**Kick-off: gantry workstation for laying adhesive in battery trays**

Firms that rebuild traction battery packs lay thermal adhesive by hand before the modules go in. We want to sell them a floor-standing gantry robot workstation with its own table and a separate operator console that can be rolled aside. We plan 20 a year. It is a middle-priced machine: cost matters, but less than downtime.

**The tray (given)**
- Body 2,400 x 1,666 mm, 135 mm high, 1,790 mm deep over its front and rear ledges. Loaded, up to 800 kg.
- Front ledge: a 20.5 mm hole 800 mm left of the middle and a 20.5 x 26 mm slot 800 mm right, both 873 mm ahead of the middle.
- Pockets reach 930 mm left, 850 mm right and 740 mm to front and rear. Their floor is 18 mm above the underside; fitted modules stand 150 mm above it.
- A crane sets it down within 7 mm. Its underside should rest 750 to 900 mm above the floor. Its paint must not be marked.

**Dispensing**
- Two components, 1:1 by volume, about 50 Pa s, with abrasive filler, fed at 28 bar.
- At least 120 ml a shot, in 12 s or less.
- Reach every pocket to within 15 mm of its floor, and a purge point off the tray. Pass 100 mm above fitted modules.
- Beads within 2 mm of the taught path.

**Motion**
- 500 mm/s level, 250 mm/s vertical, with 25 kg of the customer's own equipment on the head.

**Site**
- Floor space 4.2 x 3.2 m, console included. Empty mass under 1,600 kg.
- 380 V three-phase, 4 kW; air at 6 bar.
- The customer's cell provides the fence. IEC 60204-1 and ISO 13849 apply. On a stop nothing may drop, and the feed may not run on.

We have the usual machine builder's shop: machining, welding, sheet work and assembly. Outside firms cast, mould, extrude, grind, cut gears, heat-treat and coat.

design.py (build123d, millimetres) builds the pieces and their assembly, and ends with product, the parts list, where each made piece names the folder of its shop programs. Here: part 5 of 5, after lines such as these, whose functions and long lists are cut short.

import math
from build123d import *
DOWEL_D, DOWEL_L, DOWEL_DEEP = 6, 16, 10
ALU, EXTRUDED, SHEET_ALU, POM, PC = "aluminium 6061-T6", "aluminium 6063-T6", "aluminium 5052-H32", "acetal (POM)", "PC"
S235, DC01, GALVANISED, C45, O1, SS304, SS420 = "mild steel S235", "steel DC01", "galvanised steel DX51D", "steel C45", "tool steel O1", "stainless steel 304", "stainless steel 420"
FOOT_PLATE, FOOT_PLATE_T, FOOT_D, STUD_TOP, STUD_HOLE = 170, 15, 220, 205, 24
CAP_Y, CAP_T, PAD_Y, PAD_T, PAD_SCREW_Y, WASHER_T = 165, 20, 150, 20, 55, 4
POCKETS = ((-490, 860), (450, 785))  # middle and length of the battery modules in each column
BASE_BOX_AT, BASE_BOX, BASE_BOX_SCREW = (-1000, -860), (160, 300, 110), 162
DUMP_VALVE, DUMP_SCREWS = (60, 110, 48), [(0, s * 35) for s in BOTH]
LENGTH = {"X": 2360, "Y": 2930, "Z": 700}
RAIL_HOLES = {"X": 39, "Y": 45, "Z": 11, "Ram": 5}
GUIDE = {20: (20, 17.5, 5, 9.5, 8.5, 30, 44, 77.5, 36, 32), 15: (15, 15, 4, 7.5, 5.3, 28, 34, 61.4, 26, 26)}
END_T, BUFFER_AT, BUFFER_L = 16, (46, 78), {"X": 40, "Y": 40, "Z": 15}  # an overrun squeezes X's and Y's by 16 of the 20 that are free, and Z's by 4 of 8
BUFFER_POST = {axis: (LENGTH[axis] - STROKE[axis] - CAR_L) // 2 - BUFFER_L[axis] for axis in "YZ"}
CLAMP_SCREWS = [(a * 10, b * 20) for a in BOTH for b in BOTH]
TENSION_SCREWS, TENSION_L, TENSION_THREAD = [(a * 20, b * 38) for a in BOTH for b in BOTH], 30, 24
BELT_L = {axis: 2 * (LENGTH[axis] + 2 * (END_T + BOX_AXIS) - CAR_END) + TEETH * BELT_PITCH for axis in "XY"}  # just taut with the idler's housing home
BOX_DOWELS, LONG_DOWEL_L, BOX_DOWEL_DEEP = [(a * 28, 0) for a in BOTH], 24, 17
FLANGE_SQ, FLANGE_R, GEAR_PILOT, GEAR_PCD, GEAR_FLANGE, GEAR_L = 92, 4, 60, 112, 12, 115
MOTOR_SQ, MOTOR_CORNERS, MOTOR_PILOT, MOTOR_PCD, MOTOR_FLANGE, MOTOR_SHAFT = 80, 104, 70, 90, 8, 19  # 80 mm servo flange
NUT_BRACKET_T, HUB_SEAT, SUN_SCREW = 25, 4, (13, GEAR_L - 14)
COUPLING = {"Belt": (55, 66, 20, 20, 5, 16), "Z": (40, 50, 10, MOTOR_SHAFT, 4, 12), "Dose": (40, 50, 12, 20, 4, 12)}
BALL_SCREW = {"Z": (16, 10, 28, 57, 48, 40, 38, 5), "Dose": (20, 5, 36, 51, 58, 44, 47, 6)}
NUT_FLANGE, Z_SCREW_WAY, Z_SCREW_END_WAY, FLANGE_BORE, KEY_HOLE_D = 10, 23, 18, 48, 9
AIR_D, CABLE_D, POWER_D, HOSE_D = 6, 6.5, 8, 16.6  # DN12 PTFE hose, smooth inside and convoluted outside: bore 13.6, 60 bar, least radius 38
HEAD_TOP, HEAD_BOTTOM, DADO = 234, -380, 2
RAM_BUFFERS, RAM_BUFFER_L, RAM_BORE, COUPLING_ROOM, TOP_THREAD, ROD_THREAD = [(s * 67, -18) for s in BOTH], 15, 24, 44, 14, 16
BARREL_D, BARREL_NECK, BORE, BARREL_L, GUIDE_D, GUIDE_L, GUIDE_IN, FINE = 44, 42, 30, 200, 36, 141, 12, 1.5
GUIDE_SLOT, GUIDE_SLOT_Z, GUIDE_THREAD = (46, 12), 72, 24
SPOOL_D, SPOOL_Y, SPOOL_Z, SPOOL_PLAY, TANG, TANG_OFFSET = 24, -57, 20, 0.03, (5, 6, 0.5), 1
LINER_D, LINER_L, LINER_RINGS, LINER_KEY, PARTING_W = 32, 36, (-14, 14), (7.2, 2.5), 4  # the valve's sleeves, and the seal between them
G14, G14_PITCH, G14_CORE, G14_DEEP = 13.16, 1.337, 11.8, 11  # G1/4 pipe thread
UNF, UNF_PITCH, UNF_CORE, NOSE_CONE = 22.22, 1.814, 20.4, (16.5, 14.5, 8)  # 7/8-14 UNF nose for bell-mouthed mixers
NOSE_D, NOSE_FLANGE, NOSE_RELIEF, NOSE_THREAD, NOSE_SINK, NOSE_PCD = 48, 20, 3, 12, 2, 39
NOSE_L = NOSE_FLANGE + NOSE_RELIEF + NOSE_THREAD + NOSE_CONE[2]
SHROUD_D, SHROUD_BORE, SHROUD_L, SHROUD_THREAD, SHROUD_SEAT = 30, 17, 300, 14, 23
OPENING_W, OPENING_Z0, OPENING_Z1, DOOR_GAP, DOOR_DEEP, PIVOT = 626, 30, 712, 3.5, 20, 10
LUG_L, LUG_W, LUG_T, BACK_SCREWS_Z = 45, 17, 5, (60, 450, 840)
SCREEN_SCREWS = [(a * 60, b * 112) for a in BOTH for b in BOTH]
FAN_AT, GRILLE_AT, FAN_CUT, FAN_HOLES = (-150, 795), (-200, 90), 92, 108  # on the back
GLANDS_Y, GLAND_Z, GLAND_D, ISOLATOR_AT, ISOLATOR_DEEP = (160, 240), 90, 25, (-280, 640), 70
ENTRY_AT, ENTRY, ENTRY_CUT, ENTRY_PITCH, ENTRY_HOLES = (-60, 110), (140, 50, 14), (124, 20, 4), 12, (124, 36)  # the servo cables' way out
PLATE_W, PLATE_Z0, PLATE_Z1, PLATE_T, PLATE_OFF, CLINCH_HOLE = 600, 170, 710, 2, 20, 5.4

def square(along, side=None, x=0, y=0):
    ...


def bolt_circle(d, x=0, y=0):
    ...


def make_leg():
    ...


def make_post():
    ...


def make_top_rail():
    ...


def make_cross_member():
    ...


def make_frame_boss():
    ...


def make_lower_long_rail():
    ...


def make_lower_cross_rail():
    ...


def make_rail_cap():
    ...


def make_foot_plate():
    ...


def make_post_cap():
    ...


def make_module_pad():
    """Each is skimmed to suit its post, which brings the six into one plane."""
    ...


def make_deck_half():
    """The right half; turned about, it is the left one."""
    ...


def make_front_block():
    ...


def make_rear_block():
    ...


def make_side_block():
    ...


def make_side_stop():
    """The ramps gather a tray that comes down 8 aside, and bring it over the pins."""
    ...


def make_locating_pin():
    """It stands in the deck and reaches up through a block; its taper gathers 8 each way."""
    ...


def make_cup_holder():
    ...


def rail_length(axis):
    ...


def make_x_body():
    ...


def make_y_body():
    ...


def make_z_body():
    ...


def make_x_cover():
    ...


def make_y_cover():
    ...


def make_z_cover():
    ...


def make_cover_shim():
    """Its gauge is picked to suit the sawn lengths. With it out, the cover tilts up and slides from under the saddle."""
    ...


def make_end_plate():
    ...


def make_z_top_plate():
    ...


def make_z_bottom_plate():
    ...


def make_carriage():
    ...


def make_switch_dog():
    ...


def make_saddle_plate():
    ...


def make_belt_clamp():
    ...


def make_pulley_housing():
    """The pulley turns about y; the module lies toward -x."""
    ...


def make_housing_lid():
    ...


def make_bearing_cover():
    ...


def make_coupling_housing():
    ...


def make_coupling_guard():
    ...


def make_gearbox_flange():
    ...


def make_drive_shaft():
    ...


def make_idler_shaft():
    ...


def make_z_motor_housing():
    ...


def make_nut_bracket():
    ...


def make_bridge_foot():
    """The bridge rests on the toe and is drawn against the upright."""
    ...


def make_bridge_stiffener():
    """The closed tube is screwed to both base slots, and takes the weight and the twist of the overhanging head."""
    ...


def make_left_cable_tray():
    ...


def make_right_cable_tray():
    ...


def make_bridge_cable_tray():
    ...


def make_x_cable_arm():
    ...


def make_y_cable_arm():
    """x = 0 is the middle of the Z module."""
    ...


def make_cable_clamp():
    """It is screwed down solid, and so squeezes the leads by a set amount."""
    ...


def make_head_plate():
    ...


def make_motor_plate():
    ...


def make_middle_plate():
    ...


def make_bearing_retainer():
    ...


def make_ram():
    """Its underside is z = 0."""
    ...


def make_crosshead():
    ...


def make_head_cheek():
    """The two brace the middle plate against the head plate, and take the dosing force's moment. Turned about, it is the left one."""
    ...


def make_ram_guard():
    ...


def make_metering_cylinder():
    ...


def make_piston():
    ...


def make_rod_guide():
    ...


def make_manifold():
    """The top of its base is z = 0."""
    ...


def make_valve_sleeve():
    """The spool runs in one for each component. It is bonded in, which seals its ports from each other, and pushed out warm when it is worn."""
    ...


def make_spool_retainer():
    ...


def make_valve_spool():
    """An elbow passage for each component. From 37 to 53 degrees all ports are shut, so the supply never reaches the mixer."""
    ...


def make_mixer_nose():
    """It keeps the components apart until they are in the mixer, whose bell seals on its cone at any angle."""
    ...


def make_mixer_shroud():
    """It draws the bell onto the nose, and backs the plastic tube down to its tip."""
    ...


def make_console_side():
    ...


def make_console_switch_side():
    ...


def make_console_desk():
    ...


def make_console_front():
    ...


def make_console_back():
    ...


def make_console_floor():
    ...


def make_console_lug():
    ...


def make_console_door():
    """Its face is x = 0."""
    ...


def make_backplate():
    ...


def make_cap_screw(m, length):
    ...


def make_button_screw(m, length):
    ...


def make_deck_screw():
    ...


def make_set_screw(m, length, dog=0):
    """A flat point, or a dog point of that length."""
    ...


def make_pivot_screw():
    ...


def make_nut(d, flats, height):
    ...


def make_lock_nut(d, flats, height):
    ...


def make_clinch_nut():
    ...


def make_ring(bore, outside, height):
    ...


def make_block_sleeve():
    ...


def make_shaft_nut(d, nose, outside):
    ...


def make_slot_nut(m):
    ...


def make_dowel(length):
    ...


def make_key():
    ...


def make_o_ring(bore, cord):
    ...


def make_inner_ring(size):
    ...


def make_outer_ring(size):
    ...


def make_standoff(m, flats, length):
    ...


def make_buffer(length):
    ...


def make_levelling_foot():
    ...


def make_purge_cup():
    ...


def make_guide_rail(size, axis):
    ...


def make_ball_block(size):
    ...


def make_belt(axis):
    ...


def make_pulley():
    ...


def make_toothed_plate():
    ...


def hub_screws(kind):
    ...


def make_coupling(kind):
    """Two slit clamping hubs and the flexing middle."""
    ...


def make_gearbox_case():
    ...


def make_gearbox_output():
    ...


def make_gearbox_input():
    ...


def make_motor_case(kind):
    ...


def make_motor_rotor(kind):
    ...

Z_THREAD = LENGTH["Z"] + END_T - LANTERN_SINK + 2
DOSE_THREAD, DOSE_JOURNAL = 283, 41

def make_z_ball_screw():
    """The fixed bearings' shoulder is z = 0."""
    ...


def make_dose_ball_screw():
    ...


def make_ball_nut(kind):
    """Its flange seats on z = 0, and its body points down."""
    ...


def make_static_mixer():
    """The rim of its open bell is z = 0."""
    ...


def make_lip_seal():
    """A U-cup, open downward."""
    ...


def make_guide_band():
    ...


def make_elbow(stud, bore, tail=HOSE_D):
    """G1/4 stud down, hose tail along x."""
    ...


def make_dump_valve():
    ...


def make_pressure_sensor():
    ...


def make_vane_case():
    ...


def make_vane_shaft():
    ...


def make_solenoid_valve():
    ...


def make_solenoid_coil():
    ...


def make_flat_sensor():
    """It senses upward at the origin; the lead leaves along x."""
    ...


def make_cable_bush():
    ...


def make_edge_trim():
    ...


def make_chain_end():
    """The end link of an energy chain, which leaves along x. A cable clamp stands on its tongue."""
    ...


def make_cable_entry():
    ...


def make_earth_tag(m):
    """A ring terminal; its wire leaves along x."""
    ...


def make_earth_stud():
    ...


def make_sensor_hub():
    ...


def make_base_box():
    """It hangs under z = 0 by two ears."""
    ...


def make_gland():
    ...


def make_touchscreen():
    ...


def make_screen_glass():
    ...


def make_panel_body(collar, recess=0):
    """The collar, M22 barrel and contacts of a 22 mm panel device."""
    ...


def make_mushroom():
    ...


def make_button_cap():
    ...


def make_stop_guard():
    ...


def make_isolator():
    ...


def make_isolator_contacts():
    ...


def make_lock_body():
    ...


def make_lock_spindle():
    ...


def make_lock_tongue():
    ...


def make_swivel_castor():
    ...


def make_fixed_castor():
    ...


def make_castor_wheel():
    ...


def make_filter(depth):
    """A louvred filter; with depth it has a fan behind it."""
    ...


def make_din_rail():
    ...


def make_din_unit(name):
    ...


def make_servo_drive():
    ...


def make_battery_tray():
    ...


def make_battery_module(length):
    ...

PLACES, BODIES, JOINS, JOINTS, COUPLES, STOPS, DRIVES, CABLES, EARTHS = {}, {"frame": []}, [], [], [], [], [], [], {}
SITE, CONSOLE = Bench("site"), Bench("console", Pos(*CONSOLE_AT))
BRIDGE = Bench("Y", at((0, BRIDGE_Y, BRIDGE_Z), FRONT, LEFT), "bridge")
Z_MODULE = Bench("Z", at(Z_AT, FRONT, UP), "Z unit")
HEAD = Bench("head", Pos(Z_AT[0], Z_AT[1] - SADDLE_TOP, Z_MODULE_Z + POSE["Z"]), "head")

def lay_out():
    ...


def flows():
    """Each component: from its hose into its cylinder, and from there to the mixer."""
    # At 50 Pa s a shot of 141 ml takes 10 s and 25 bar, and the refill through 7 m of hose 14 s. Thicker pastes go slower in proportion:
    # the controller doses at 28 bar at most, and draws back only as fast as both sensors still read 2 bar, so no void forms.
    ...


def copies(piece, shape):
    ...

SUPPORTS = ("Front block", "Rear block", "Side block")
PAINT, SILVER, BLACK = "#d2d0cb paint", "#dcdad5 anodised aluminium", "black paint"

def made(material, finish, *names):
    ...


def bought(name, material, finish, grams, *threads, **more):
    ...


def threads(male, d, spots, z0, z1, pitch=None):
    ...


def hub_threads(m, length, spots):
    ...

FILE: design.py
def list_pieces():
    middle = [(0, 0)]
    pieces = {
        **made(S235, PAINT, "Top rail", "Cross member", "Rail cap", "Leg", "Lower long rail", "Lower cross rail", "Foot plate", "Post", "Post cap", "Frame boss", "Bridge stiffener", "Y cable arm", "Console lug"),
        **made(ALU, PAINT, "Deck half"),
        **made(POM, "#dedcd6 plastic", *SUPPORTS),
        **made(POM, "white plastic", "Rod guide"),
        **made(EXTRUDED, SILVER, "X body", "Y body", "Z body", "X cover", "Y cover", "Z cover", "Carriage"),
        **made(ALU, SILVER, "Side stop", "Cup holder", "Module pad", "End plate", "Z top plate", "Z bottom plate", "Saddle plate", "Belt clamp", "Pulley housing", "Bearing cover",
               "Coupling housing", "Gearbox flange", "Z motor housing", "Nut bracket", "Bridge foot", "Head plate", "Motor plate", "Middle plate", "Ram", "Crosshead", "Manifold", "Mixer shroud", "Cable clamp"),
        **made(SHEET_ALU, SILVER, "Housing lid", "Cover shim"),
        **made(PC, "clear", "Coupling guard"),
        **made(ALU, "black anodised aluminium", "Head cheek"),
        **made(C45, "blackened steel", "Drive shaft", "Idler shaft", "Locating pin"),
        **made(S235, "zinc steel", "Switch dog"),
        **made(O1, "ground steel", "Valve sleeve"),
        **made(DC01, PAINT, "Left cable tray", "Right cable tray", "Bridge cable tray", "X cable arm", "Console side", "Console switch side", "Console desk", "Console front",
               "Console back", "Console floor", "Console door"),
        **made(DC01, BLACK, "Ram guard"),
        **made(GALVANISED, "zinc steel", "Backplate"),
        **made(SS304, "stainless steel", "Bearing retainer", "Spool retainer", "Metering cylinder", "Piston", "Mixer nose"),
        **made(SS420, "stainless steel", "Valve spool"),
        **{name: {"bought": "ISO4762 " + name.split()[-1]} for name in PLACES if name.startswith("Screw M")},
        **{name: {"bought": "ISO7380 " + name.split()[-1], "finish": "zinc steel"} for name in PLACES if name.startswith("Button screw M")},
        "Deck screw": {"bought": "ISO10642 M10x30", "finish": "zinc steel"},
        "Jack screw": {"bought": "ISO4026 M10x20"},  # with a nylon locking patch
        "Tension screw": {"bought": "ISO4026 M8x30"},
        "Guard screw": {"bought": "ISO7380 M6x10", "finish": "blackened steel"},
        "Nut M20": {"bought": "ISO4032 M20"},
        "Washer M4": {"bought": "ISO7089 M4"},
        **{f"Lock nut M{m}": {"bought": f"ISO10511 M{m}"} for m in (4, 6)},
        "Clinch nut": {"bought": "CLINCH M4"},
        "Dowel": {"bought": "ISO2338 6x16"},
        "Long dowel": {"bought": "ISO2338 6x24"},
        "Piston seal": {"bought": "ORING 25x3", "material": "rubber FKM"},
        "Spool seal": {"bought": "ORING 23.5x1.5", "material": "rubber FKM"},
        "Outlet seal": {"bought": "ORING 9x1.5", "material": "rubber FKM"},
        "Cylinder seal": {"bought": "ORING 32x2", "material": "rubber FKM"},
        "Port plug": bought("taper screw plug DIN906 M10x1, hexagon socket 5, precoated with sealant", "stainless steel", "stainless steel", 4, threads(True, 10, middle, 0, -8, 1)),
        "Burst plug": bought("screw plug M10x1 with rupture disc, 50 bar, hexagon socket 5, precoated with sealant", "stainless steel", "stainless steel", 4, threads(True, 10, middle, 0, -8, 1)),
        "Sleeve screw": bought("set screw with dog point DIN 915 M10 x 1 x 10", "stainless steel", "stainless steel", 4, threads(True, 10, middle, 0, -7, 1)),
        "Parting seal": bought("double-lip shaft seal 24 x 32 x 4", "rubber FKM", "black rubber", 2.5),
        "Piston lip seal": bought("piston seal 30 x 24 x 4.5, polyurethane U-cup, 400 bar", "TPU", "blue plastic", 1.2),
        "Piston guide band": bought("split piston guide band 30 x 27 x 5.6", "PTFE", "grey plastic", 1.6, flexible=True),
        "Dump valve": bought("3/2 safety exhaust air valve G1/2, 24 V 4 W, venting without power", "aluminium 6061", "grey paint", 900),
        "Cable entry": bought("split cable entry with strain relief for ten cables with plugs", "PA6", "grey plastic", 100, threads(False, 4, square(*ENTRY_HOLES), 0, 10)),
        **{f"{axis} chain end": bought(f"end link of an energy chain with dividers, 87 x 20 inside, radius {radius}, {length} long", "PA6", "light grey plastic", 28) for axis, radius, length in (("X", 150, 1800), ("Y", 125, 1650))},
        "Levelling foot": bought("anti-vibration machine mount M20, base 220, 3000 kg", "cast iron", BLACK, 7500, threads(True, 20, middle, 82, STUD_TOP)),
        "Purge cup": bought("mixing cup 600 ml", "stainless steel", "stainless steel", 260),
        "Key": bought("parallel key DIN 6885 A 6 x 6 x 28", "steel C45", "bright steel", 8),
        "Slot nut M5": bought("T-slot nut for profile, slot 5, M5, steel", "mild steel", "zinc steel", 3, threads(False, 5, middle, 0.5, -4)),
        **{f"Slot nut M{m}": bought(f"T-slot nut for profile, slot 8, M{m}, steel", "mild steel", "zinc steel", 13, threads(False, m, middle, 1.2, -6.4)) for m in (6, 8)},
        **{name: bought(f"steel hexagon standoff M6 x {length}, male and female", "mild steel", "zinc steel", round(1.9 * length), threads(True, 6, middle, 0, -8), threads(False, 6, middle, length, length - 14))
           for name, length in (("Buffer post", BUFFER_POST["Y"]), ("Z buffer post", BUFFER_POST["Z"]))},
        "Buffer": bought("polyurethane stop buffer 20 x 40, M6 stud", "TPU", "black rubber", 20, threads(True, 6, middle, 0, -12)),
        **{name: bought("polyurethane stop buffer 20 x 15, M6 stud", "TPU", "black rubber", 10, threads(True, 6, middle, 0, -12)) for name in ("Z buffer", "Ram buffer")},
        "Heavy washer": bought("heavy washer DIN 7349, 8.4 x 21 x 4", "mild steel", "zinc steel", 9),
        "Toothed plate": bought("belt clamping plate HTD 5M for 30 mm belt", "aluminium 6061", "aluminium", 35, threads(False, 5, CLAMP_SCREWS, 0, -8)),
        "Pulley": bought("timing pulley HTD 5M, 32 teeth, 30 mm belt, bore 22, keyway", "steel C45", "blackened steel", 420),
        **{f"{axis} belt": bought(f"timing belt HTD 5M, 30 wide, steel cords, open, {BELT_L[axis]} long", "TPU", "black rubber", round(0.28 * LENGTH[axis]), flexible=True) for axis in "XY"},
        "Z bearing spacer": bought("ground spacer 12 x 16 x 4", "steel", "bright steel", 3),
        "Shaft nut M12": bought("precision shaft lock nut M12 x 1", "steel", "blackened steel", 14, threads(False, 12, middle, 0, 8, 1)),
        "Shaft nut M15": bought("precision shaft lock nut M15 x 1", "steel", "blackened steel", 17, threads(False, 15, middle, 0, 8, 1)),
        "Guide lock ring": bought("round lock nut M36 x 1.5", "steel", "blackened steel", 26, threads(False, GUIDE_D, middle, 0, 8, FINE)),
        "Block sleeve": bought("flanged steel compression limiter 8.4 x 11 x 93", "mild steel", "zinc steel", 29),
        "Cable bush": bought("nylon snap bush for a 16 hole, 20 long", "PA6", "black plastic", 1.6),
        "Static mixer": bought("disposable static mixer 13-24, bell inlet for a 7/8-14 nose, tip cut to 6", "PP", "white plastic", 30),
        "Hose elbow": bought("swivel elbow G1/4 with captive FKM seal, crimped to DN12 hose, 100 bar", "stainless steel", "stainless steel", 60, threads(True, G14, middle, 0, -10, G14_PITCH)),
        "Bulkhead elbow": bought("bulkhead elbow G1/4, crimped to DN12 hose, 100 bar", "stainless steel", "stainless steel", 68, threads(True, G14, middle, 0, -24, G14_PITCH)),
        "Air elbow": bought("bulkhead push-in elbow G1/4, 6 mm tube, 10 bar", "brass", "nickel", 75, threads(True, G14, middle, 0, -24, G14_PITCH)),
        "Edge trim": bought("grommet strip for 2 mm sheet", "rubber EPDM", "light grey rubber", 6),
        "Elbow nut": bought("lock nut G1/4", "stainless steel", "stainless steel", 5, threads(False, G14, middle, 0, 5, G14_PITCH)),
        "Pressure sensor": bought("pressure transmitter 100 bar, 24 V, M10 x 1 with captive FKM seal", "stainless steel", "black plastic", 45, threads(True, 10, middle, 0, -8, 1)),
        "Vane actuator": bought("pneumatic rotary double-vane actuator size 40, 90 degrees, 9.2 N m at 6 bar", "aluminium 6061", BLACK, 290),
        "Vane actuator shaft": bought("pneumatic rotary double-vane actuator size 40, 90 degrees, 9.2 N m at 6 bar", "steel", "bright steel", 60),
        "Solenoid valve": bought("5/2 solenoid air valve 24 V 1 W", "aluminium 6061", "aluminium", 150),
        "Solenoid coil": bought("5/2 solenoid air valve 24 V 1 W", "PA6", "black plastic", 60),
        "Limit switch": bought("flat inductive proximity sensor 24 V, 4 mm", "PBT", "black plastic", 15),
        "Tray sensor": bought("diffuse photoelectric sensor 24 V, 150 mm", "PBT", "black plastic", 15),
        "Cup sensor": bought("diffuse photoelectric sensor 24 V, looking sideways, 40 mm", "PBT", "black plastic", 15),
        "Sensor hub": bought("sensor hub, 4 x M8 sockets, 24 V", "PA6", "grey plastic", 40),
        "Base terminal box": bought("terminal box 300 x 160 x 110 with a keyed, screened feed-through for each motor, encoder and sensor cable", "aluminium A380", "grey paint", 3200,
                                    threads(False, 6, DUMP_SCREWS, -BASE_BOX[2], 14 - BASE_BOX[2])),
        "Swivel castor": bought("low swivel castor with brake, 50 x 32 nylon, plate 70 x 70, 100 kg", "zinc steel", BLACK, 300),
        "Swivel castor wheel": bought("low swivel castor with brake, 50 x 32 nylon, plate 70 x 70, 100 kg", "PA6", "black plastic", 60),
        "Fixed castor": bought("low fixed castor, 50 x 32 nylon, plate 70 x 70, 100 kg", "zinc steel", "zinc steel", 200),
        "Fixed castor wheel": bought("low fixed castor, 50 x 32 nylon, plate 70 x 70, 100 kg", "PA6", "grey plastic", 60),
        "Earth tag": bought("ring terminal M6 for the earth wire", "copper", "tin", 4),
        "Frame earth tag": bought("ring terminal M10 for the earth wire", "copper", "tin", 5),
        "Earth stud": bought("flanged weld stud M6 x 10 for earthing", "mild steel", "copper", 4, threads(True, 6, middle, 2, 12)),
        "Touchscreen": bought("touch panel 24 V 8 W, Ethernet", "ABS", "#2b2b2b plastic", 850, threads(False, 4, SCREEN_SCREWS, 0, 5)),
        "Touchscreen glass": bought("touch panel 24 V 8 W, Ethernet", "glass", "black plastic", 45),
        "Stop guard": bought("guard collar for a 22 mm emergency stop", "PA6", "#e0a818 plastic", 22),
        "Stop button body": bought("mushroom emergency stop for 22 mm panel holes, latching, 24 V, two break contacts", "PA6", "black plastic", 42, threads(True, 22, middle, 0, -14, FINE)),
        "Stop button head": bought("mushroom emergency stop for 22 mm panel holes, latching, 24 V, two break contacts", "PA6", "#b01812 plastic", 14),
        "Isolator": bought("rotary main switch, 3 poles, 400 V 25 A, 22 mm fixing", "PA6", "red plastic", 50, threads(True, 22, middle, 0, -14, FINE)),
        "Isolator contacts": bought("rotary main switch, 3 poles, 400 V 25 A, 22 mm fixing", "PA6 V0", "grey plastic", 130),
        "Panel nut": bought("panel nut M22 x 1.5", "brass", "nickel", 8, threads(False, 22, middle, 0, 5, FINE)),
        "Door washer": bought("nylon spacer 6.2 x 12 x 3.5", "PA6", "white plastic", 0.4),
        "Pivot screw": bought("shoulder screw 6 x 6, M5", "steel", "zinc steel", 5, threads(True, 5, middle, 0, -8)),
        "Lock": bought("quarter-turn cabinet lock with flush handle", "zinc", "chrome", 130, threads(True, 22, middle, 0, -18, FINE)),
        "Lock spindle": bought("quarter-turn cabinet lock with flush handle", "zinc", "chrome", 35, threads(False, 6, middle, -DOOR_DEEP - LUG_T - 3, 9 - DOOR_DEEP - LUG_T)),
        "Lock tongue": bought("quarter-turn cabinet lock with flush handle", "mild steel", "zinc steel", 30),
        "Filter fan": bought("filter fan 24 V 4 W, cut-out 92", "ABS", "light grey plastic", 230, threads(False, 4, square(FAN_HOLES), 0, 10)),
        "Filter grille": bought("outlet filter, cut-out 92", "ABS", "light grey plastic", 90, threads(False, 4, square(FAN_HOLES), 0, 10)),
        "Cable gland": bought("cable gland M25 x 1.5 for cables of 13 to 17", "PA6", "grey plastic", 20, threads(True, GLAND_D, middle, 0, -10, FINE)),
        "Gland nut": bought("lock nut M25 x 1.5", "PA6", "grey plastic", 3, threads(False, GLAND_D, middle, 0, 6, FINE)),
        "Panel post": bought("steel hexagon standoff M6 x 20, tapped through", "mild steel", "zinc steel", 10, threads(False, 6, middle, 0, PLATE_OFF)),
        "DIN rail": bought("DIN rail TS 35 x 7.5, 540 long", "mild steel", "zinc steel", 190),
        "Servo drive": bought("EtherCAT servo drive 400 V 750 W, 8 A peak, with braking resistor, dynamic brake, brake output and safe torque off", "PC-ABS V0", "dark grey plastic", 1300),
        "Battery tray": bought("the customer's battery tray", "aluminium 6061", PAINT, 70000, prop=True),
        "Long battery module": bought("the customer's long module", "aluminium 6061", "#2f3da8 paint", 85000, prop=True),
        "Short battery module": bought("the customer's short module", "aluminium 6061", "#2f3da8 paint", 78000, prop=True),
    }
    for name, label, grams in (("Breaker", "circuit breaker, 3 poles, 400 V C16", 360), ("Mains filter", "three-phase mains filter 400 V 16 A", 700), ("Contactor", "contactor 400 V 18 A, coil 24 V", 480),
                               ("Safety relay", "two-channel safety relay 24 V", 190), ("Power supply", "power supply 400 V to 24 V 10 A", 1000),
                               ("Fuse block", "four fuse terminals 24 V with 2 A and 4 A fuses", 120), ("Motion PLC", "motion PLC 24 V with EtherCAT and I/O", 650), ("Terminal strip", "terminal strip 500 V 24 A with earth terminals", 600)):
        pieces[name] = bought(label + ", with DIN rail clip", "PA6 V0", "grey plastic", grams)
    for name, label, cap in (("Lamp", "pilot lamp 22 mm, 24 V LED", "white"), ("Push button", "push button 22 mm, flush, 1 NO", "light grey"), ("Reset button", "push button 22 mm, flush, white, 1 NO", "white")):
        pieces[name] = bought(label, "PA6", "light grey plastic", 30, threads(True, 22, middle, 0, -14, FINE))
        pieces[f"{name} cap"] = bought(label, "PC", f"{cap} plastic", 2)
    for kind, torque, grams in (("Belt", 45, 330), ("Z", 10, 130), ("Dose", 10, 125)):
        label = "clamping bellows coupling {} x {}, bores {} and {}".format(*COUPLING[kind])
        pieces[f"{kind} coupling"] = bought(f"{label}, {torque} N m", "aluminium 6061", "aluminium", grams, hub_threads(*COUPLING[kind][4:], hub_screws(kind)))
    for name, male, d, pitch, z0, z1 in (("Rod guide", True, GUIDE_D, FINE, 0, GUIDE_THREAD), ("Metering cylinder", False, GUIDE_D, FINE, BARREL_L, BARREL_L - GUIDE_IN - 1),
                                         ("Mixer nose", True, UNF, UNF_PITCH, NOSE_CONE[2] - NOSE_L, -NOSE_FLANGE - NOSE_RELIEF), ("Mixer shroud", False, UNF, UNF_PITCH, 0, -SHROUD_THREAD)):
        pieces[name]["threads"] = threads(male, d, middle, z0, z1, pitch)
    for axis in RAIL_HOLES:
        size, per_metre, runner = (15, 1450, 180) if axis == "Ram" else (20, 2210, 300)
        label, top = f"profile rail and carriage {size}, standard, {rail_length(axis)} long, two carriages", GUIDE[size][5]
        pieces[f"{axis} rail"] = bought(label, "bearing steel", "ground steel", round(per_metre * rail_length(axis) / 1000))
        pieces[f"{axis} ball block"] = bought(label, "bearing steel", "ground steel", runner, threads(False, GUIDE[size][2], square(*GUIDE[size][8:]), top, top - 6))
    for size, kind, grams in (("6004", "BEARING", 69), ("6000", "BEARING", 19), ("7001", "sealed angular contact ball bearing", 22), ("15TAC47", "sealed 60 degree angular contact ball bearing, 21.9 kN,", 140)):
        for ring, share in (("inner", 0.3), ("outer", 0.7)):
            pieces[f"Bearing {size} {ring} ring"] = bought(f"{kind} {size}", "bearing steel", "bright steel", round(grams * share))
    for kind, grams, z0, z1, lock in (("Z", (1150, 240), -Z_THREAD, 0, (12, 17, 28)), ("Dose", (780, 340), 0, DOSE_THREAD, (15, -DOSE_JOURNAL, -30))):
        d, lead, _, length = BALL_SCREW[kind][:4]
        label = f"ball screw and nut {d} x {lead}, thread {z1 - z0} long"
        pieces[f"{kind} ball screw"] = bought(label, "bearing steel", "bright steel", grams[0], threads(True, d, middle, z0, z1, lead), threads(True, lock[0], middle, *lock[1:], 1))
        pieces[f"{kind} ball nut"] = bought(label, "bearing steel", "grey steel", grams[1], threads(False, d, middle, NUT_FLANGE, NUT_FLANGE - length, lead))
    for kind, label, grams in (("Belt", "750 W 2.4 N m", 2700), ("Z", "750 W 2.4 N m with 24 V spring brake", 3400), ("Dose", "400 W 1.27 N m with 24 V spring brake", 2500)):
        label = f"AC servo motor, 80 frame, 400 V 3000 rpm {label}, 17-bit multi-turn absolute encoder"
        pieces[f"{kind} motor"] = bought(label, "aluminium A380", BLACK, round(0.7 * grams))
        pieces[f"{kind} motor rotor"] = bought(label, "steel", "bright steel", round(0.3 * grams))
    for kind, ratio in (("Belt", 10), ("Dose", 3)):
        label = f"planetary gearbox 80, {ratio}:1, with clamping hub"
        pieces[f"{kind} gearbox"] = bought(label, "aluminium 6061", SILVER, 1700, threads(False, 6, bolt_circle(MOTOR_PCD), GEAR_L, GEAR_L - 14))
        pieces[f"{kind} gearbox output"] = bought(label, "steel", "bright steel", 620)
        pieces[f"{kind} gearbox input"] = bought(label, "steel", "bright steel", 220, hub_threads(4, 12, [SUN_SCREW]))
    return pieces


if __name__ == "__main__":
    lay_out()
    assembly = Compound(children=[
        *copies("Top rail", make_top_rail()),  # Top rail
        *copies("Cross member", make_cross_member()),  # Cross member
        *copies("Rail cap", make_rail_cap()),  # Rail cap
        *copies("Leg", make_leg()),  # Leg
        *copies("Lower long rail", make_lower_long_rail()),  # Lower long rail
        *copies("Lower cross rail", make_lower_cross_rail()),  # Lower cross rail
        *copies("Foot plate", make_foot_plate()),  # Foot plate
        *copies("Post", make_post()),  # Post
        *copies("Post cap", make_post_cap()),  # Post cap
        *copies("Frame boss", make_frame_boss()),  # Frame boss
        *copies("Frame earth tag", make_earth_tag(10)),  # Frame earth tag
        *copies("Screw M10x16", make_cap_screw(10, 16)),  # Screw M10x16
        *copies("Nut M20", make_nut(20, 30, 18)),  # Nut M20
        *copies("Levelling foot", make_levelling_foot()),  # Levelling foot
        *copies("Deck half", make_deck_half()),  # Deck half
        *copies("Deck screw", make_deck_screw()),  # Deck screw
        *copies("Front block", make_front_block()),  # Front block
        *copies("Rear block", make_rear_block()),  # Rear block
        *copies("Side block", make_side_block()),  # Side block
        *copies("Block sleeve", make_block_sleeve()),  # Block sleeve
        *copies("Screw M8x110", make_cap_screw(8, 110)),  # Screw M8x110
        *copies("Side stop", make_side_stop()),  # Side stop
        *copies("Screw M8x45", make_cap_screw(8, 45)),  # Screw M8x45
        *copies("Jack screw", make_set_screw(10, 20)),  # Jack screw
        *copies("Locating pin", make_locating_pin()),  # Locating pin
        *copies("Cable bush", make_cable_bush()),  # Cable bush

        *copies("Tray sensor", make_flat_sensor()),  # Tray sensor
        *copies("Screw M3x10", make_cap_screw(3, 10)),  # Screw M3x10
        *copies("Base terminal box", make_base_box()),  # Base terminal box
        *copies("Dump valve", make_dump_valve()),  # Dump valve
        *copies("Screw M6x16", make_cap_screw(6, 16)),  # Screw M6x16
        *copies("Cup holder", make_cup_holder()),  # Cup holder
        *copies("Cup sensor", make_flat_sensor()),  # Cup sensor
        *copies("Screw M10x25", make_cap_screw(10, 25)),  # Screw M10x25
        *copies("Screw M8x20", make_cap_screw(8, 20)),  # Screw M8x20
        *copies("Purge cup", make_purge_cup()),  # Purge cup
        *copies("Module pad", make_module_pad()),  # Module pad
        *copies("X body", make_x_body()),  # X body
        *copies("Slot nut M8", make_slot_nut(8)),  # Slot nut M8
        *copies("Slot nut M6", make_slot_nut(6)),  # Slot nut M6
        *copies("Slot nut M5", make_slot_nut(5)),  # Slot nut M5
        *copies("Sensor hub", make_sensor_hub()),  # Sensor hub
        *copies("Limit switch", make_flat_sensor()),  # Limit switch
        *copies("X rail", make_guide_rail(20, "X")),  # X rail
        *copies("Screw M5x16", make_cap_screw(5, 16)),  # Screw M5x16
        *copies("X ball block", make_ball_block(20)),  # X ball block
        *copies("Carriage", make_carriage()),  # Carriage
        *copies("Switch dog", make_switch_dog()),  # Switch dog
        *copies("Dowel", make_dowel(DOWEL_L)),  # Dowel
        *copies("Long dowel", make_dowel(LONG_DOWEL_L)),  # Long dowel
        *copies("Screw M5x12", make_cap_screw(5, 12)),  # Screw M5x12
        *copies("Tension screw", make_set_screw(8, TENSION_L)),  # Tension screw
        *copies("Belt clamp", make_belt_clamp()),  # Belt clamp
        *copies("Screw M6x45", make_cap_screw(6, 45)),  # Screw M6x45
        *copies("End plate", make_end_plate()),  # End plate
        *copies("Buffer", make_buffer(BUFFER_L["X"])),  # Buffer
        *copies("Screw M6x25", make_cap_screw(6, 25)),  # Screw M6x25
        *copies("Pulley housing", make_pulley_housing()),  # Pulley housing
        *copies("Screw M6x60", make_cap_screw(6, 60)),  # Screw M6x60
        *copies("Screw M6x65", make_cap_screw(6, 65)),  # Screw M6x65
        *copies("Drive shaft", make_drive_shaft()),  # Drive shaft
        *copies("Key", make_key()),  # Key
        *copies("Pulley", make_pulley()),  # Pulley
        *copies("Bearing 6004 inner ring", make_inner_ring("6004")),  # Bearing 6004 inner ring
        *copies("Bearing 6004 outer ring", make_outer_ring("6004")),  # Bearing 6004 outer ring
        *copies("Bearing cover", make_bearing_cover()),  # Bearing cover
        *copies("Button screw M6x16", make_button_screw(6, 16)),  # Button screw M6x16
        *copies("Idler shaft", make_idler_shaft()),  # Idler shaft
        *copies("X belt", make_belt("X")),  # X belt
        *copies("Toothed plate", make_toothed_plate()),  # Toothed plate
        *copies("Screw M5x25", make_cap_screw(5, 25)),  # Screw M5x25
        *copies("Screw M5x30", make_cap_screw(5, 30)),  # Screw M5x30
        *copies("Housing lid", make_housing_lid()),  # Housing lid
        *copies("Button screw M4x10", make_button_screw(4, 10)),  # Button screw M4x10
        *copies("X cover", make_x_cover()),  # X cover
        *copies("Cover shim", make_cover_shim()),  # Cover shim
        *copies("Coupling housing", make_coupling_housing()),  # Coupling housing
        *copies("Belt coupling", make_coupling("Belt")),  # Belt coupling
        *copies("Coupling guard", make_coupling_guard()),  # Coupling guard
        *copies("Washer M4", make_ring(4.3, 9, 0.8)),  # Washer M4
        *copies("Gearbox flange", make_gearbox_flange()),  # Gearbox flange
        *copies("Screw M6x110", make_cap_screw(6, 110)),  # Screw M6x110
        *copies("Belt gearbox", make_gearbox_case()),  # Belt gearbox
        *copies("Belt gearbox output", make_gearbox_output()),  # Belt gearbox output
        *copies("Belt gearbox input", make_gearbox_input()),  # Belt gearbox input
        *copies("Belt motor", make_motor_case("Belt")),  # Belt motor
        *copies("Belt motor rotor", make_motor_rotor("Belt")),  # Belt motor rotor
        *copies("Screw M6x20", make_cap_screw(6, 20)),  # Screw M6x20
        *copies("Screw M4x12", make_cap_screw(4, 12)),  # Screw M4x12
        *copies("Left cable tray", make_left_cable_tray()),  # Left cable tray
        *copies("Edge trim", make_edge_trim()),  # Edge trim
        *copies("Cable clamp", make_cable_clamp()),  # Cable clamp
        *copies("X chain end", make_chain_end()),  # X chain end
        *copies("Y chain end", make_chain_end()),  # Y chain end
        *copies("Screw M4x35", make_cap_screw(4, 35)),  # Screw M4x35
        *copies("Screw M4x30", make_cap_screw(4, 30)),  # Screw M4x30
        *copies("Lock nut M4", make_lock_nut(4, 7, 5)),  # Lock nut M4
        *copies("Button screw M5x8", make_button_screw(5, 8)),  # Button screw M5x8
        *copies("Saddle plate", make_saddle_plate()),  # Saddle plate
        *copies("Bridge foot", make_bridge_foot()),  # Bridge foot
        *copies("Screw M8x55", make_cap_screw(8, 55)),  # Screw M8x55
        *copies("Heavy washer", make_ring(8.4, 21, WASHER_T)),  # Heavy washer
        *copies("Right cable tray", make_right_cable_tray()),  # Right cable tray
        *copies("Y body", make_y_body()),  # Y body
        *copies("Y rail", make_guide_rail(20, "Y")),  # Y rail
        *copies("Y ball block", make_ball_block(20)),  # Y ball block
        *copies("Buffer post", make_standoff(6, 17, BUFFER_POST["Y"])),  # Buffer post
        *copies("Y belt", make_belt("Y")),  # Y belt
        *copies("Y cover", make_y_cover()),  # Y cover
        *copies("Bridge stiffener", make_bridge_stiffener()),  # Bridge stiffener
        *copies("Screw M8x16", make_cap_screw(8, 16)),  # Screw M8x16
        *copies("Bridge cable tray", make_bridge_cable_tray()),  # Bridge cable tray
        *copies("Button screw M6x12", make_button_screw(6, 12)),  # Button screw M6x12
        *copies("Screw M8x35", make_cap_screw(8, 35)),  # Screw M8x35
        *copies("X cable arm", make_x_cable_arm()),  # X cable arm
        *copies("Z body", make_z_body()),  # Z body
        *copies("Z rail", make_guide_rail(20, "Z")),  # Z rail
        *copies("Z ball block", make_ball_block(20)),  # Z ball block
        *copies("Z bottom plate", make_z_bottom_plate()),  # Z bottom plate
        *copies("Z buffer post", make_standoff(6, 17, BUFFER_POST["Z"])),  # Z buffer post
        *copies("Z buffer", make_buffer(BUFFER_L["Z"])),  # Z buffer
        *copies("Z ball screw", make_z_ball_screw()),  # Z ball screw
        *copies("Z ball nut", make_ball_nut("Z")),  # Z ball nut
        *copies("Nut bracket", make_nut_bracket()),  # Nut bracket
        *copies("Screw M5x20", make_cap_screw(5, 20)),  # Screw M5x20
        *copies("Bearing 6000 inner ring", make_inner_ring("6000")),  # Bearing 6000 inner ring
        *copies("Bearing 6000 outer ring", make_outer_ring("6000")),  # Bearing 6000 outer ring
        *copies("Screw M6x40", make_cap_screw(6, 40)),  # Screw M6x40
        *copies("Z top plate", make_z_top_plate()),  # Z top plate
        *copies("Bearing 7001 inner ring", make_inner_ring("7001")),  # Bearing 7001 inner ring
        *copies("Bearing 7001 outer ring", make_outer_ring("7001")),  # Bearing 7001 outer ring
        *copies("Z bearing spacer", make_ring(12.1, 16, 4)),  # Z bearing spacer
        *copies("Shaft nut M12", make_shaft_nut(12, 16, 22)),  # Shaft nut M12
        *copies("Z motor housing", make_z_motor_housing()),  # Z motor housing
        *copies("Z coupling", make_coupling("Z")),  # Z coupling
        *copies("Z motor", make_motor_case("Z")),  # Z motor
        *copies("Z motor rotor", make_motor_rotor("Z")),  # Z motor rotor
        *copies("Z cover", make_z_cover()),  # Z cover
        *copies("Screw M8x18", make_cap_screw(8, 18)),  # Screw M8x18
        *copies("Y cable arm", make_y_cable_arm()),  # Y cable arm
        *copies("Button screw M6x14", make_button_screw(6, 14)),  # Button screw M6x14
        *copies("Head plate", make_head_plate()),  # Head plate
        *copies("Ram rail", make_guide_rail(15, "Ram")),  # Ram rail
        *copies("Screw M4x16", make_cap_screw(4, 16)),  # Screw M4x16
        *copies("Ram ball block", make_ball_block(15)),  # Ram ball block
        *copies("Ram", make_ram()),  # Ram
        *copies("Dose ball screw", make_dose_ball_screw()),  # Dose ball screw
        *copies("Dose ball nut", make_ball_nut("Dose")),  # Dose ball nut
        *copies("Middle plate", make_middle_plate()),  # Middle plate
        *copies("Bearing 15TAC47 inner ring", make_inner_ring("15TAC47")),  # Bearing 15TAC47 inner ring
        *copies("Bearing 15TAC47 outer ring", make_outer_ring("15TAC47")),  # Bearing 15TAC47 outer ring
        *copies("Shaft nut M15", make_shaft_nut(15, 20, 25)),  # Shaft nut M15
        *copies("Bearing retainer", make_bearing_retainer()),  # Bearing retainer
        *copies("Head cheek", make_head_cheek()),  # Head cheek
        *copies("Screw M6x30", make_cap_screw(6, 30)),  # Screw M6x30
        *copies("Manifold", make_manifold()),  # Manifold
        *copies("Port plug", make_set_screw(10, 8)),  # Port plug
        *copies("Burst plug", make_set_screw(10, 8)),  # Burst plug
        *copies("Parting seal", make_ring(SPOOL_D - 0.3, LINER_D, PARTING_W)),  # Parting seal
        *copies("Valve sleeve", make_valve_sleeve()),  # Valve sleeve
        *copies("Sleeve screw", make_set_screw(10, 10, 3)),  # Sleeve screw
        *copies("Valve spool", make_valve_spool()),  # Valve spool
        *copies("Spool seal", make_o_ring(23.5, 1.5)),  # Spool seal
        *copies("Outlet seal", make_o_ring(9, 1.5)),  # Outlet seal
        *copies("Spool retainer", make_spool_retainer()),  # Spool retainer
        *copies("Vane actuator", make_vane_case()),  # Vane actuator
        *copies("Vane actuator shaft", make_vane_shaft()),  # Vane actuator shaft
        *copies("Screw M4x45", make_cap_screw(4, 45)),  # Screw M4x45
        *copies("Screw M5x50", make_cap_screw(5, 50)),  # Screw M5x50
        *copies("Hose elbow", make_elbow(10, 11)),  # Hose elbow
        *copies("Pressure sensor", make_pressure_sensor()),  # Pressure sensor
        *copies("Solenoid valve", make_solenoid_valve()),  # Solenoid valve
        *copies("Solenoid coil", make_solenoid_coil()),  # Solenoid coil
        *copies("Screw M4x60", make_cap_screw(4, 60)),  # Screw M4x60
        *copies("Cylinder seal", make_o_ring(32, 2)),  # Cylinder seal
        *copies("Metering cylinder", make_metering_cylinder()),  # Metering cylinder
        *copies("Screw M8x70", make_cap_screw(8, 70)),  # Screw M8x70
        *copies("Ram guard", make_ram_guard()),  # Ram guard
        *copies("Guard screw", make_button_screw(6, 10)),  # Guard screw
        *copies("Piston", make_piston()),  # Piston
        *copies("Piston seal", make_o_ring(25, 3)),  # Piston seal
        *copies("Piston lip seal", make_lip_seal()),  # Piston lip seal
        *copies("Piston guide band", make_guide_band()),  # Piston guide band
        *copies("Guide lock ring", make_shaft_nut(GUIDE_D, 42, 44)),  # Guide lock ring
        *copies("Rod guide", make_rod_guide()),  # Rod guide
        *copies("Crosshead", make_crosshead()),  # Crosshead
        *copies("Screw M8x25", make_cap_screw(8, 25)),  # Screw M8x25
        *copies("Dose coupling", make_coupling("Dose")),  # Dose coupling
        *copies("Motor plate", make_motor_plate()),  # Motor plate
        *copies("Ram buffer", make_buffer(RAM_BUFFER_L)),  # Ram buffer
        *copies("Dose gearbox", make_gearbox_case()),  # Dose gearbox
        *copies("Dose gearbox output", make_gearbox_output()),  # Dose gearbox output
        *copies("Dose gearbox input", make_gearbox_input()),  # Dose gearbox input
        *copies("Dose motor", make_motor_case("Dose")),  # Dose motor
        *copies("Dose motor rotor", make_motor_rotor("Dose")),  # Dose motor rotor
        *copies("Mixer nose", make_mixer_nose()),  # Mixer nose
        *copies("Static mixer", make_static_mixer()),  # Static mixer
        *copies("Mixer shroud", make_mixer_shroud()),  # Mixer shroud
        *copies("Bulkhead elbow", make_elbow(24, 11)),  # Bulkhead elbow
        *copies("Air elbow", make_elbow(24, AIR_D, 13)),  # Air elbow
        *copies("Elbow nut", make_nut(G14, 17, 5)),  # Elbow nut
        *copies("Console floor", make_console_floor()),  # Console floor
        *copies("Console front", make_console_front()),  # Console front
        *copies("Console lug", make_console_lug()),  # Console lug
        *copies("Console side", make_console_side()),  # Console side
        *copies("Console switch side", make_console_switch_side()),  # Console switch side
        *copies("Console desk", make_console_desk()),  # Console desk
        *copies("Swivel castor", make_swivel_castor()),  # Swivel castor
        *copies("Swivel castor wheel", make_castor_wheel()),  # Swivel castor wheel
        *copies("Fixed castor", make_fixed_castor()),  # Fixed castor
        *copies("Fixed castor wheel", make_castor_wheel()),  # Fixed castor wheel
        *copies("Earth tag", make_earth_tag(6)),  # Earth tag
        *copies("Earth stud", make_earth_stud()),  # Earth stud
        *copies("Lock nut M6", make_lock_nut(6, 10, 7)),  # Lock nut M6
        *copies("Touchscreen", make_touchscreen()),  # Touchscreen
        *copies("Touchscreen glass", make_screen_glass()),  # Touchscreen glass
        *copies("Button screw M4x6", make_button_screw(4, 6)),  # Button screw M4x6
        *copies("Stop guard", make_stop_guard()),  # Stop guard
        *copies("Stop button body", make_panel_body(11, 11)),  # Stop button body
        *copies("Stop button head", make_mushroom()),  # Stop button head
        *copies("Lamp", make_panel_body(3, 5)),  # Lamp
        *copies("Lamp cap", make_button_cap()),  # Lamp cap
        *copies("Push button", make_panel_body(3, 5)),  # Push button
        *copies("Push button cap", make_button_cap()),  # Push button cap
        *copies("Reset button", make_panel_body(3, 5)),  # Reset button
        *copies("Reset button cap", make_button_cap()),  # Reset button cap
        *copies("Isolator", make_isolator()),  # Isolator
        *copies("Isolator contacts", make_isolator_contacts()),  # Isolator contacts
        *copies("Panel nut", make_nut(22, 26, 5)),  # Panel nut
        *copies("Door washer", make_ring(6.2, 12, DOOR_GAP)),  # Door washer
        *copies("Console door", make_console_door()),  # Console door
        *copies("Pivot screw", make_pivot_screw()),  # Pivot screw
        *copies("Lock", make_lock_body()),  # Lock
        *copies("Lock spindle", make_lock_spindle()),  # Lock spindle
        *copies("Lock tongue", make_lock_tongue()),  # Lock tongue
        *copies("Button screw M6x10", make_button_screw(6, 10)),  # Button screw M6x10
        *copies("Console back", make_console_back()),  # Console back
        *copies("Filter fan", make_filter(40)),  # Filter fan
        *copies("Filter grille", make_filter(12)),  # Filter grille
        *copies("Cable gland", make_gland()),  # Cable gland
        *copies("Cable entry", make_cable_entry()),  # Cable entry
        *copies("Gland nut", make_nut(GLAND_D, 30, 6)),  # Gland nut
        *copies("Panel post", make_nut(6, 10, PLATE_OFF)),  # Panel post
        *copies("Backplate", make_backplate()),  # Backplate
        *copies("Clinch nut", make_clinch_nut()),  # Clinch nut
        *copies("DIN rail", make_din_rail()),  # DIN rail
        *copies("Breaker", make_din_unit("Breaker")),  # Breaker
        *copies("Mains filter", make_din_unit("Mains filter")),  # Mains filter
        *copies("Contactor", make_din_unit("Contactor")),  # Contactor
        *copies("Safety relay", make_din_unit("Safety relay")),  # Safety relay
        *copies("Power supply", make_din_unit("Power supply")),  # Power supply
        *copies("Motion PLC", make_din_unit("Motion PLC")),  # Motion PLC
        *copies("Terminal strip", make_din_unit("Terminal strip")),  # Terminal strip
        *copies("Fuse block", make_din_unit("Fuse block")),  # Fuse block
        *copies("Servo drive", make_servo_drive()),  # Servo drive
        *copies("Battery tray", make_battery_tray()),  # Battery tray
        *copies("Long battery module", make_battery_module(POCKETS[0][1])),  # Long battery module
        *copies("Short battery module", make_battery_module(POCKETS[1][1])),  # Short battery module
    ])
    product = {
        "name": "Gantry dispensing workstation for battery trays",
        "yearly": 20,
        "pieces": list_pieces(),
        "bodies": BODIES,
        "joins": JOINS,  # the screws of the modules, the bridge and the head also get thread lock, except at the clear guards
        "joints": JOINTS,
        "stops": STOPS,
        "couples": COUPLES,
        "drives": DRIVES,
        "tools": [{"on": "Head plate-1", "at": HEAD.point((0, 0, HEAD_BOTTOM)), "payload_kg": 25}],  # the rated load hangs on the head plate; the working point is the mixer's tip
        # 380 V three-phase, 8 A: cord, gland, isolator, C16 breaker, filter; then the contactor to the five servo drives (8 A peak each), and the 24 V supply.
        # 24 V, 10 A, through four fuses: safety relay, contactor coil and dump valve; PLC and touchscreen; the drives' logic, the fan and the Z and dose brakes (0.5 A each, from their drives' brake outputs); sensor bus.
        # Earth: from the cord to the terminal strip, and from there to studs on the console's floor, door and back, and through the trunk to the table's terminal box.
        # From the box, wires go to the frame and both X modules, and through the chains to the bridge, the Z module and the head. Each motor has the fourth core of its power cable.
        # Each drive has its own screened power cable, 4 x 0.75 mm2 and a 0.34 mm2 brake pair, and its own screened encoder cable: through the cable entry to the terminal box, and on to its motor.
        # X motors: fixed runs under the modules. Y motor: left chain. Z and dose motors with their brakes: right chain and bridge chain.
        # Twelve switches, two pressure sensors and the solenoid plug into five hubs, whose bus reaches the PLC through the trunk; tray sensor, cup sensor and dump valve go straight to the box.
        # Stop button: two channels to the safety relay, which trips the drives' safe torque off, drops the contactor, sets both brakes and lets the dump valve vent the drum pumps; the reset button restarts it.
        # With torque off, each drive's dynamic brake shorts its motor, which stops X and Y and slows Z until its brake has set. A resistor in each drive takes what its motor feeds back.
        # The station has no fence of its own: the line's fence or light curtain is wired in series with the stop button
        # Air at 6 bar works the valve, and drum pumps feed both components at 28 bar. Without power the solenoid valve springs back and the air turns the spool to fill, which shuts the outlet.
        # The ram then stays where it is: what pressure is left in the hoses asks 0.9 N m of the dose motor's brake, which holds 2.4.
        "cables": CABLES,
        "order": SITE.steps,
        "carries": [{"on": [f"{piece}-{k + 1}" for piece in SUPPORTS for k in range(len(PLACES[piece]))], "newtons": 8000}],
        "show": [{"move": {"X": -600, "Y": -1280}, "seconds": 1.2}, {"move": {"Z": -274}, "seconds": 0.5},
                 {"move": {"Y": -1920, "dose": 30}, "seconds": 0.7}, {"move": {"X": -750, "dose": 35}, "seconds": 0.3},
                 {"move": {"Y": -1280, "dose": 65}, "seconds": 0.7}, {"move": {"X": -900, "dose": 70}, "seconds": 0.3},
                 {"move": {"Y": -1920, "dose": 100}, "seconds": 0.7}, {"move": {"Z": 0, "valve": 90}, "seconds": 0.5},
                 {"move": {"X": 0, "Y": 0, "dose": 0}, "seconds": 1.4}, {"move": {"valve": 0}, "seconds": 0.3}],
        "spec": {"grams": 1335000,
                 "volts": 380, "watts": 4000, "flows": flows()},
    }
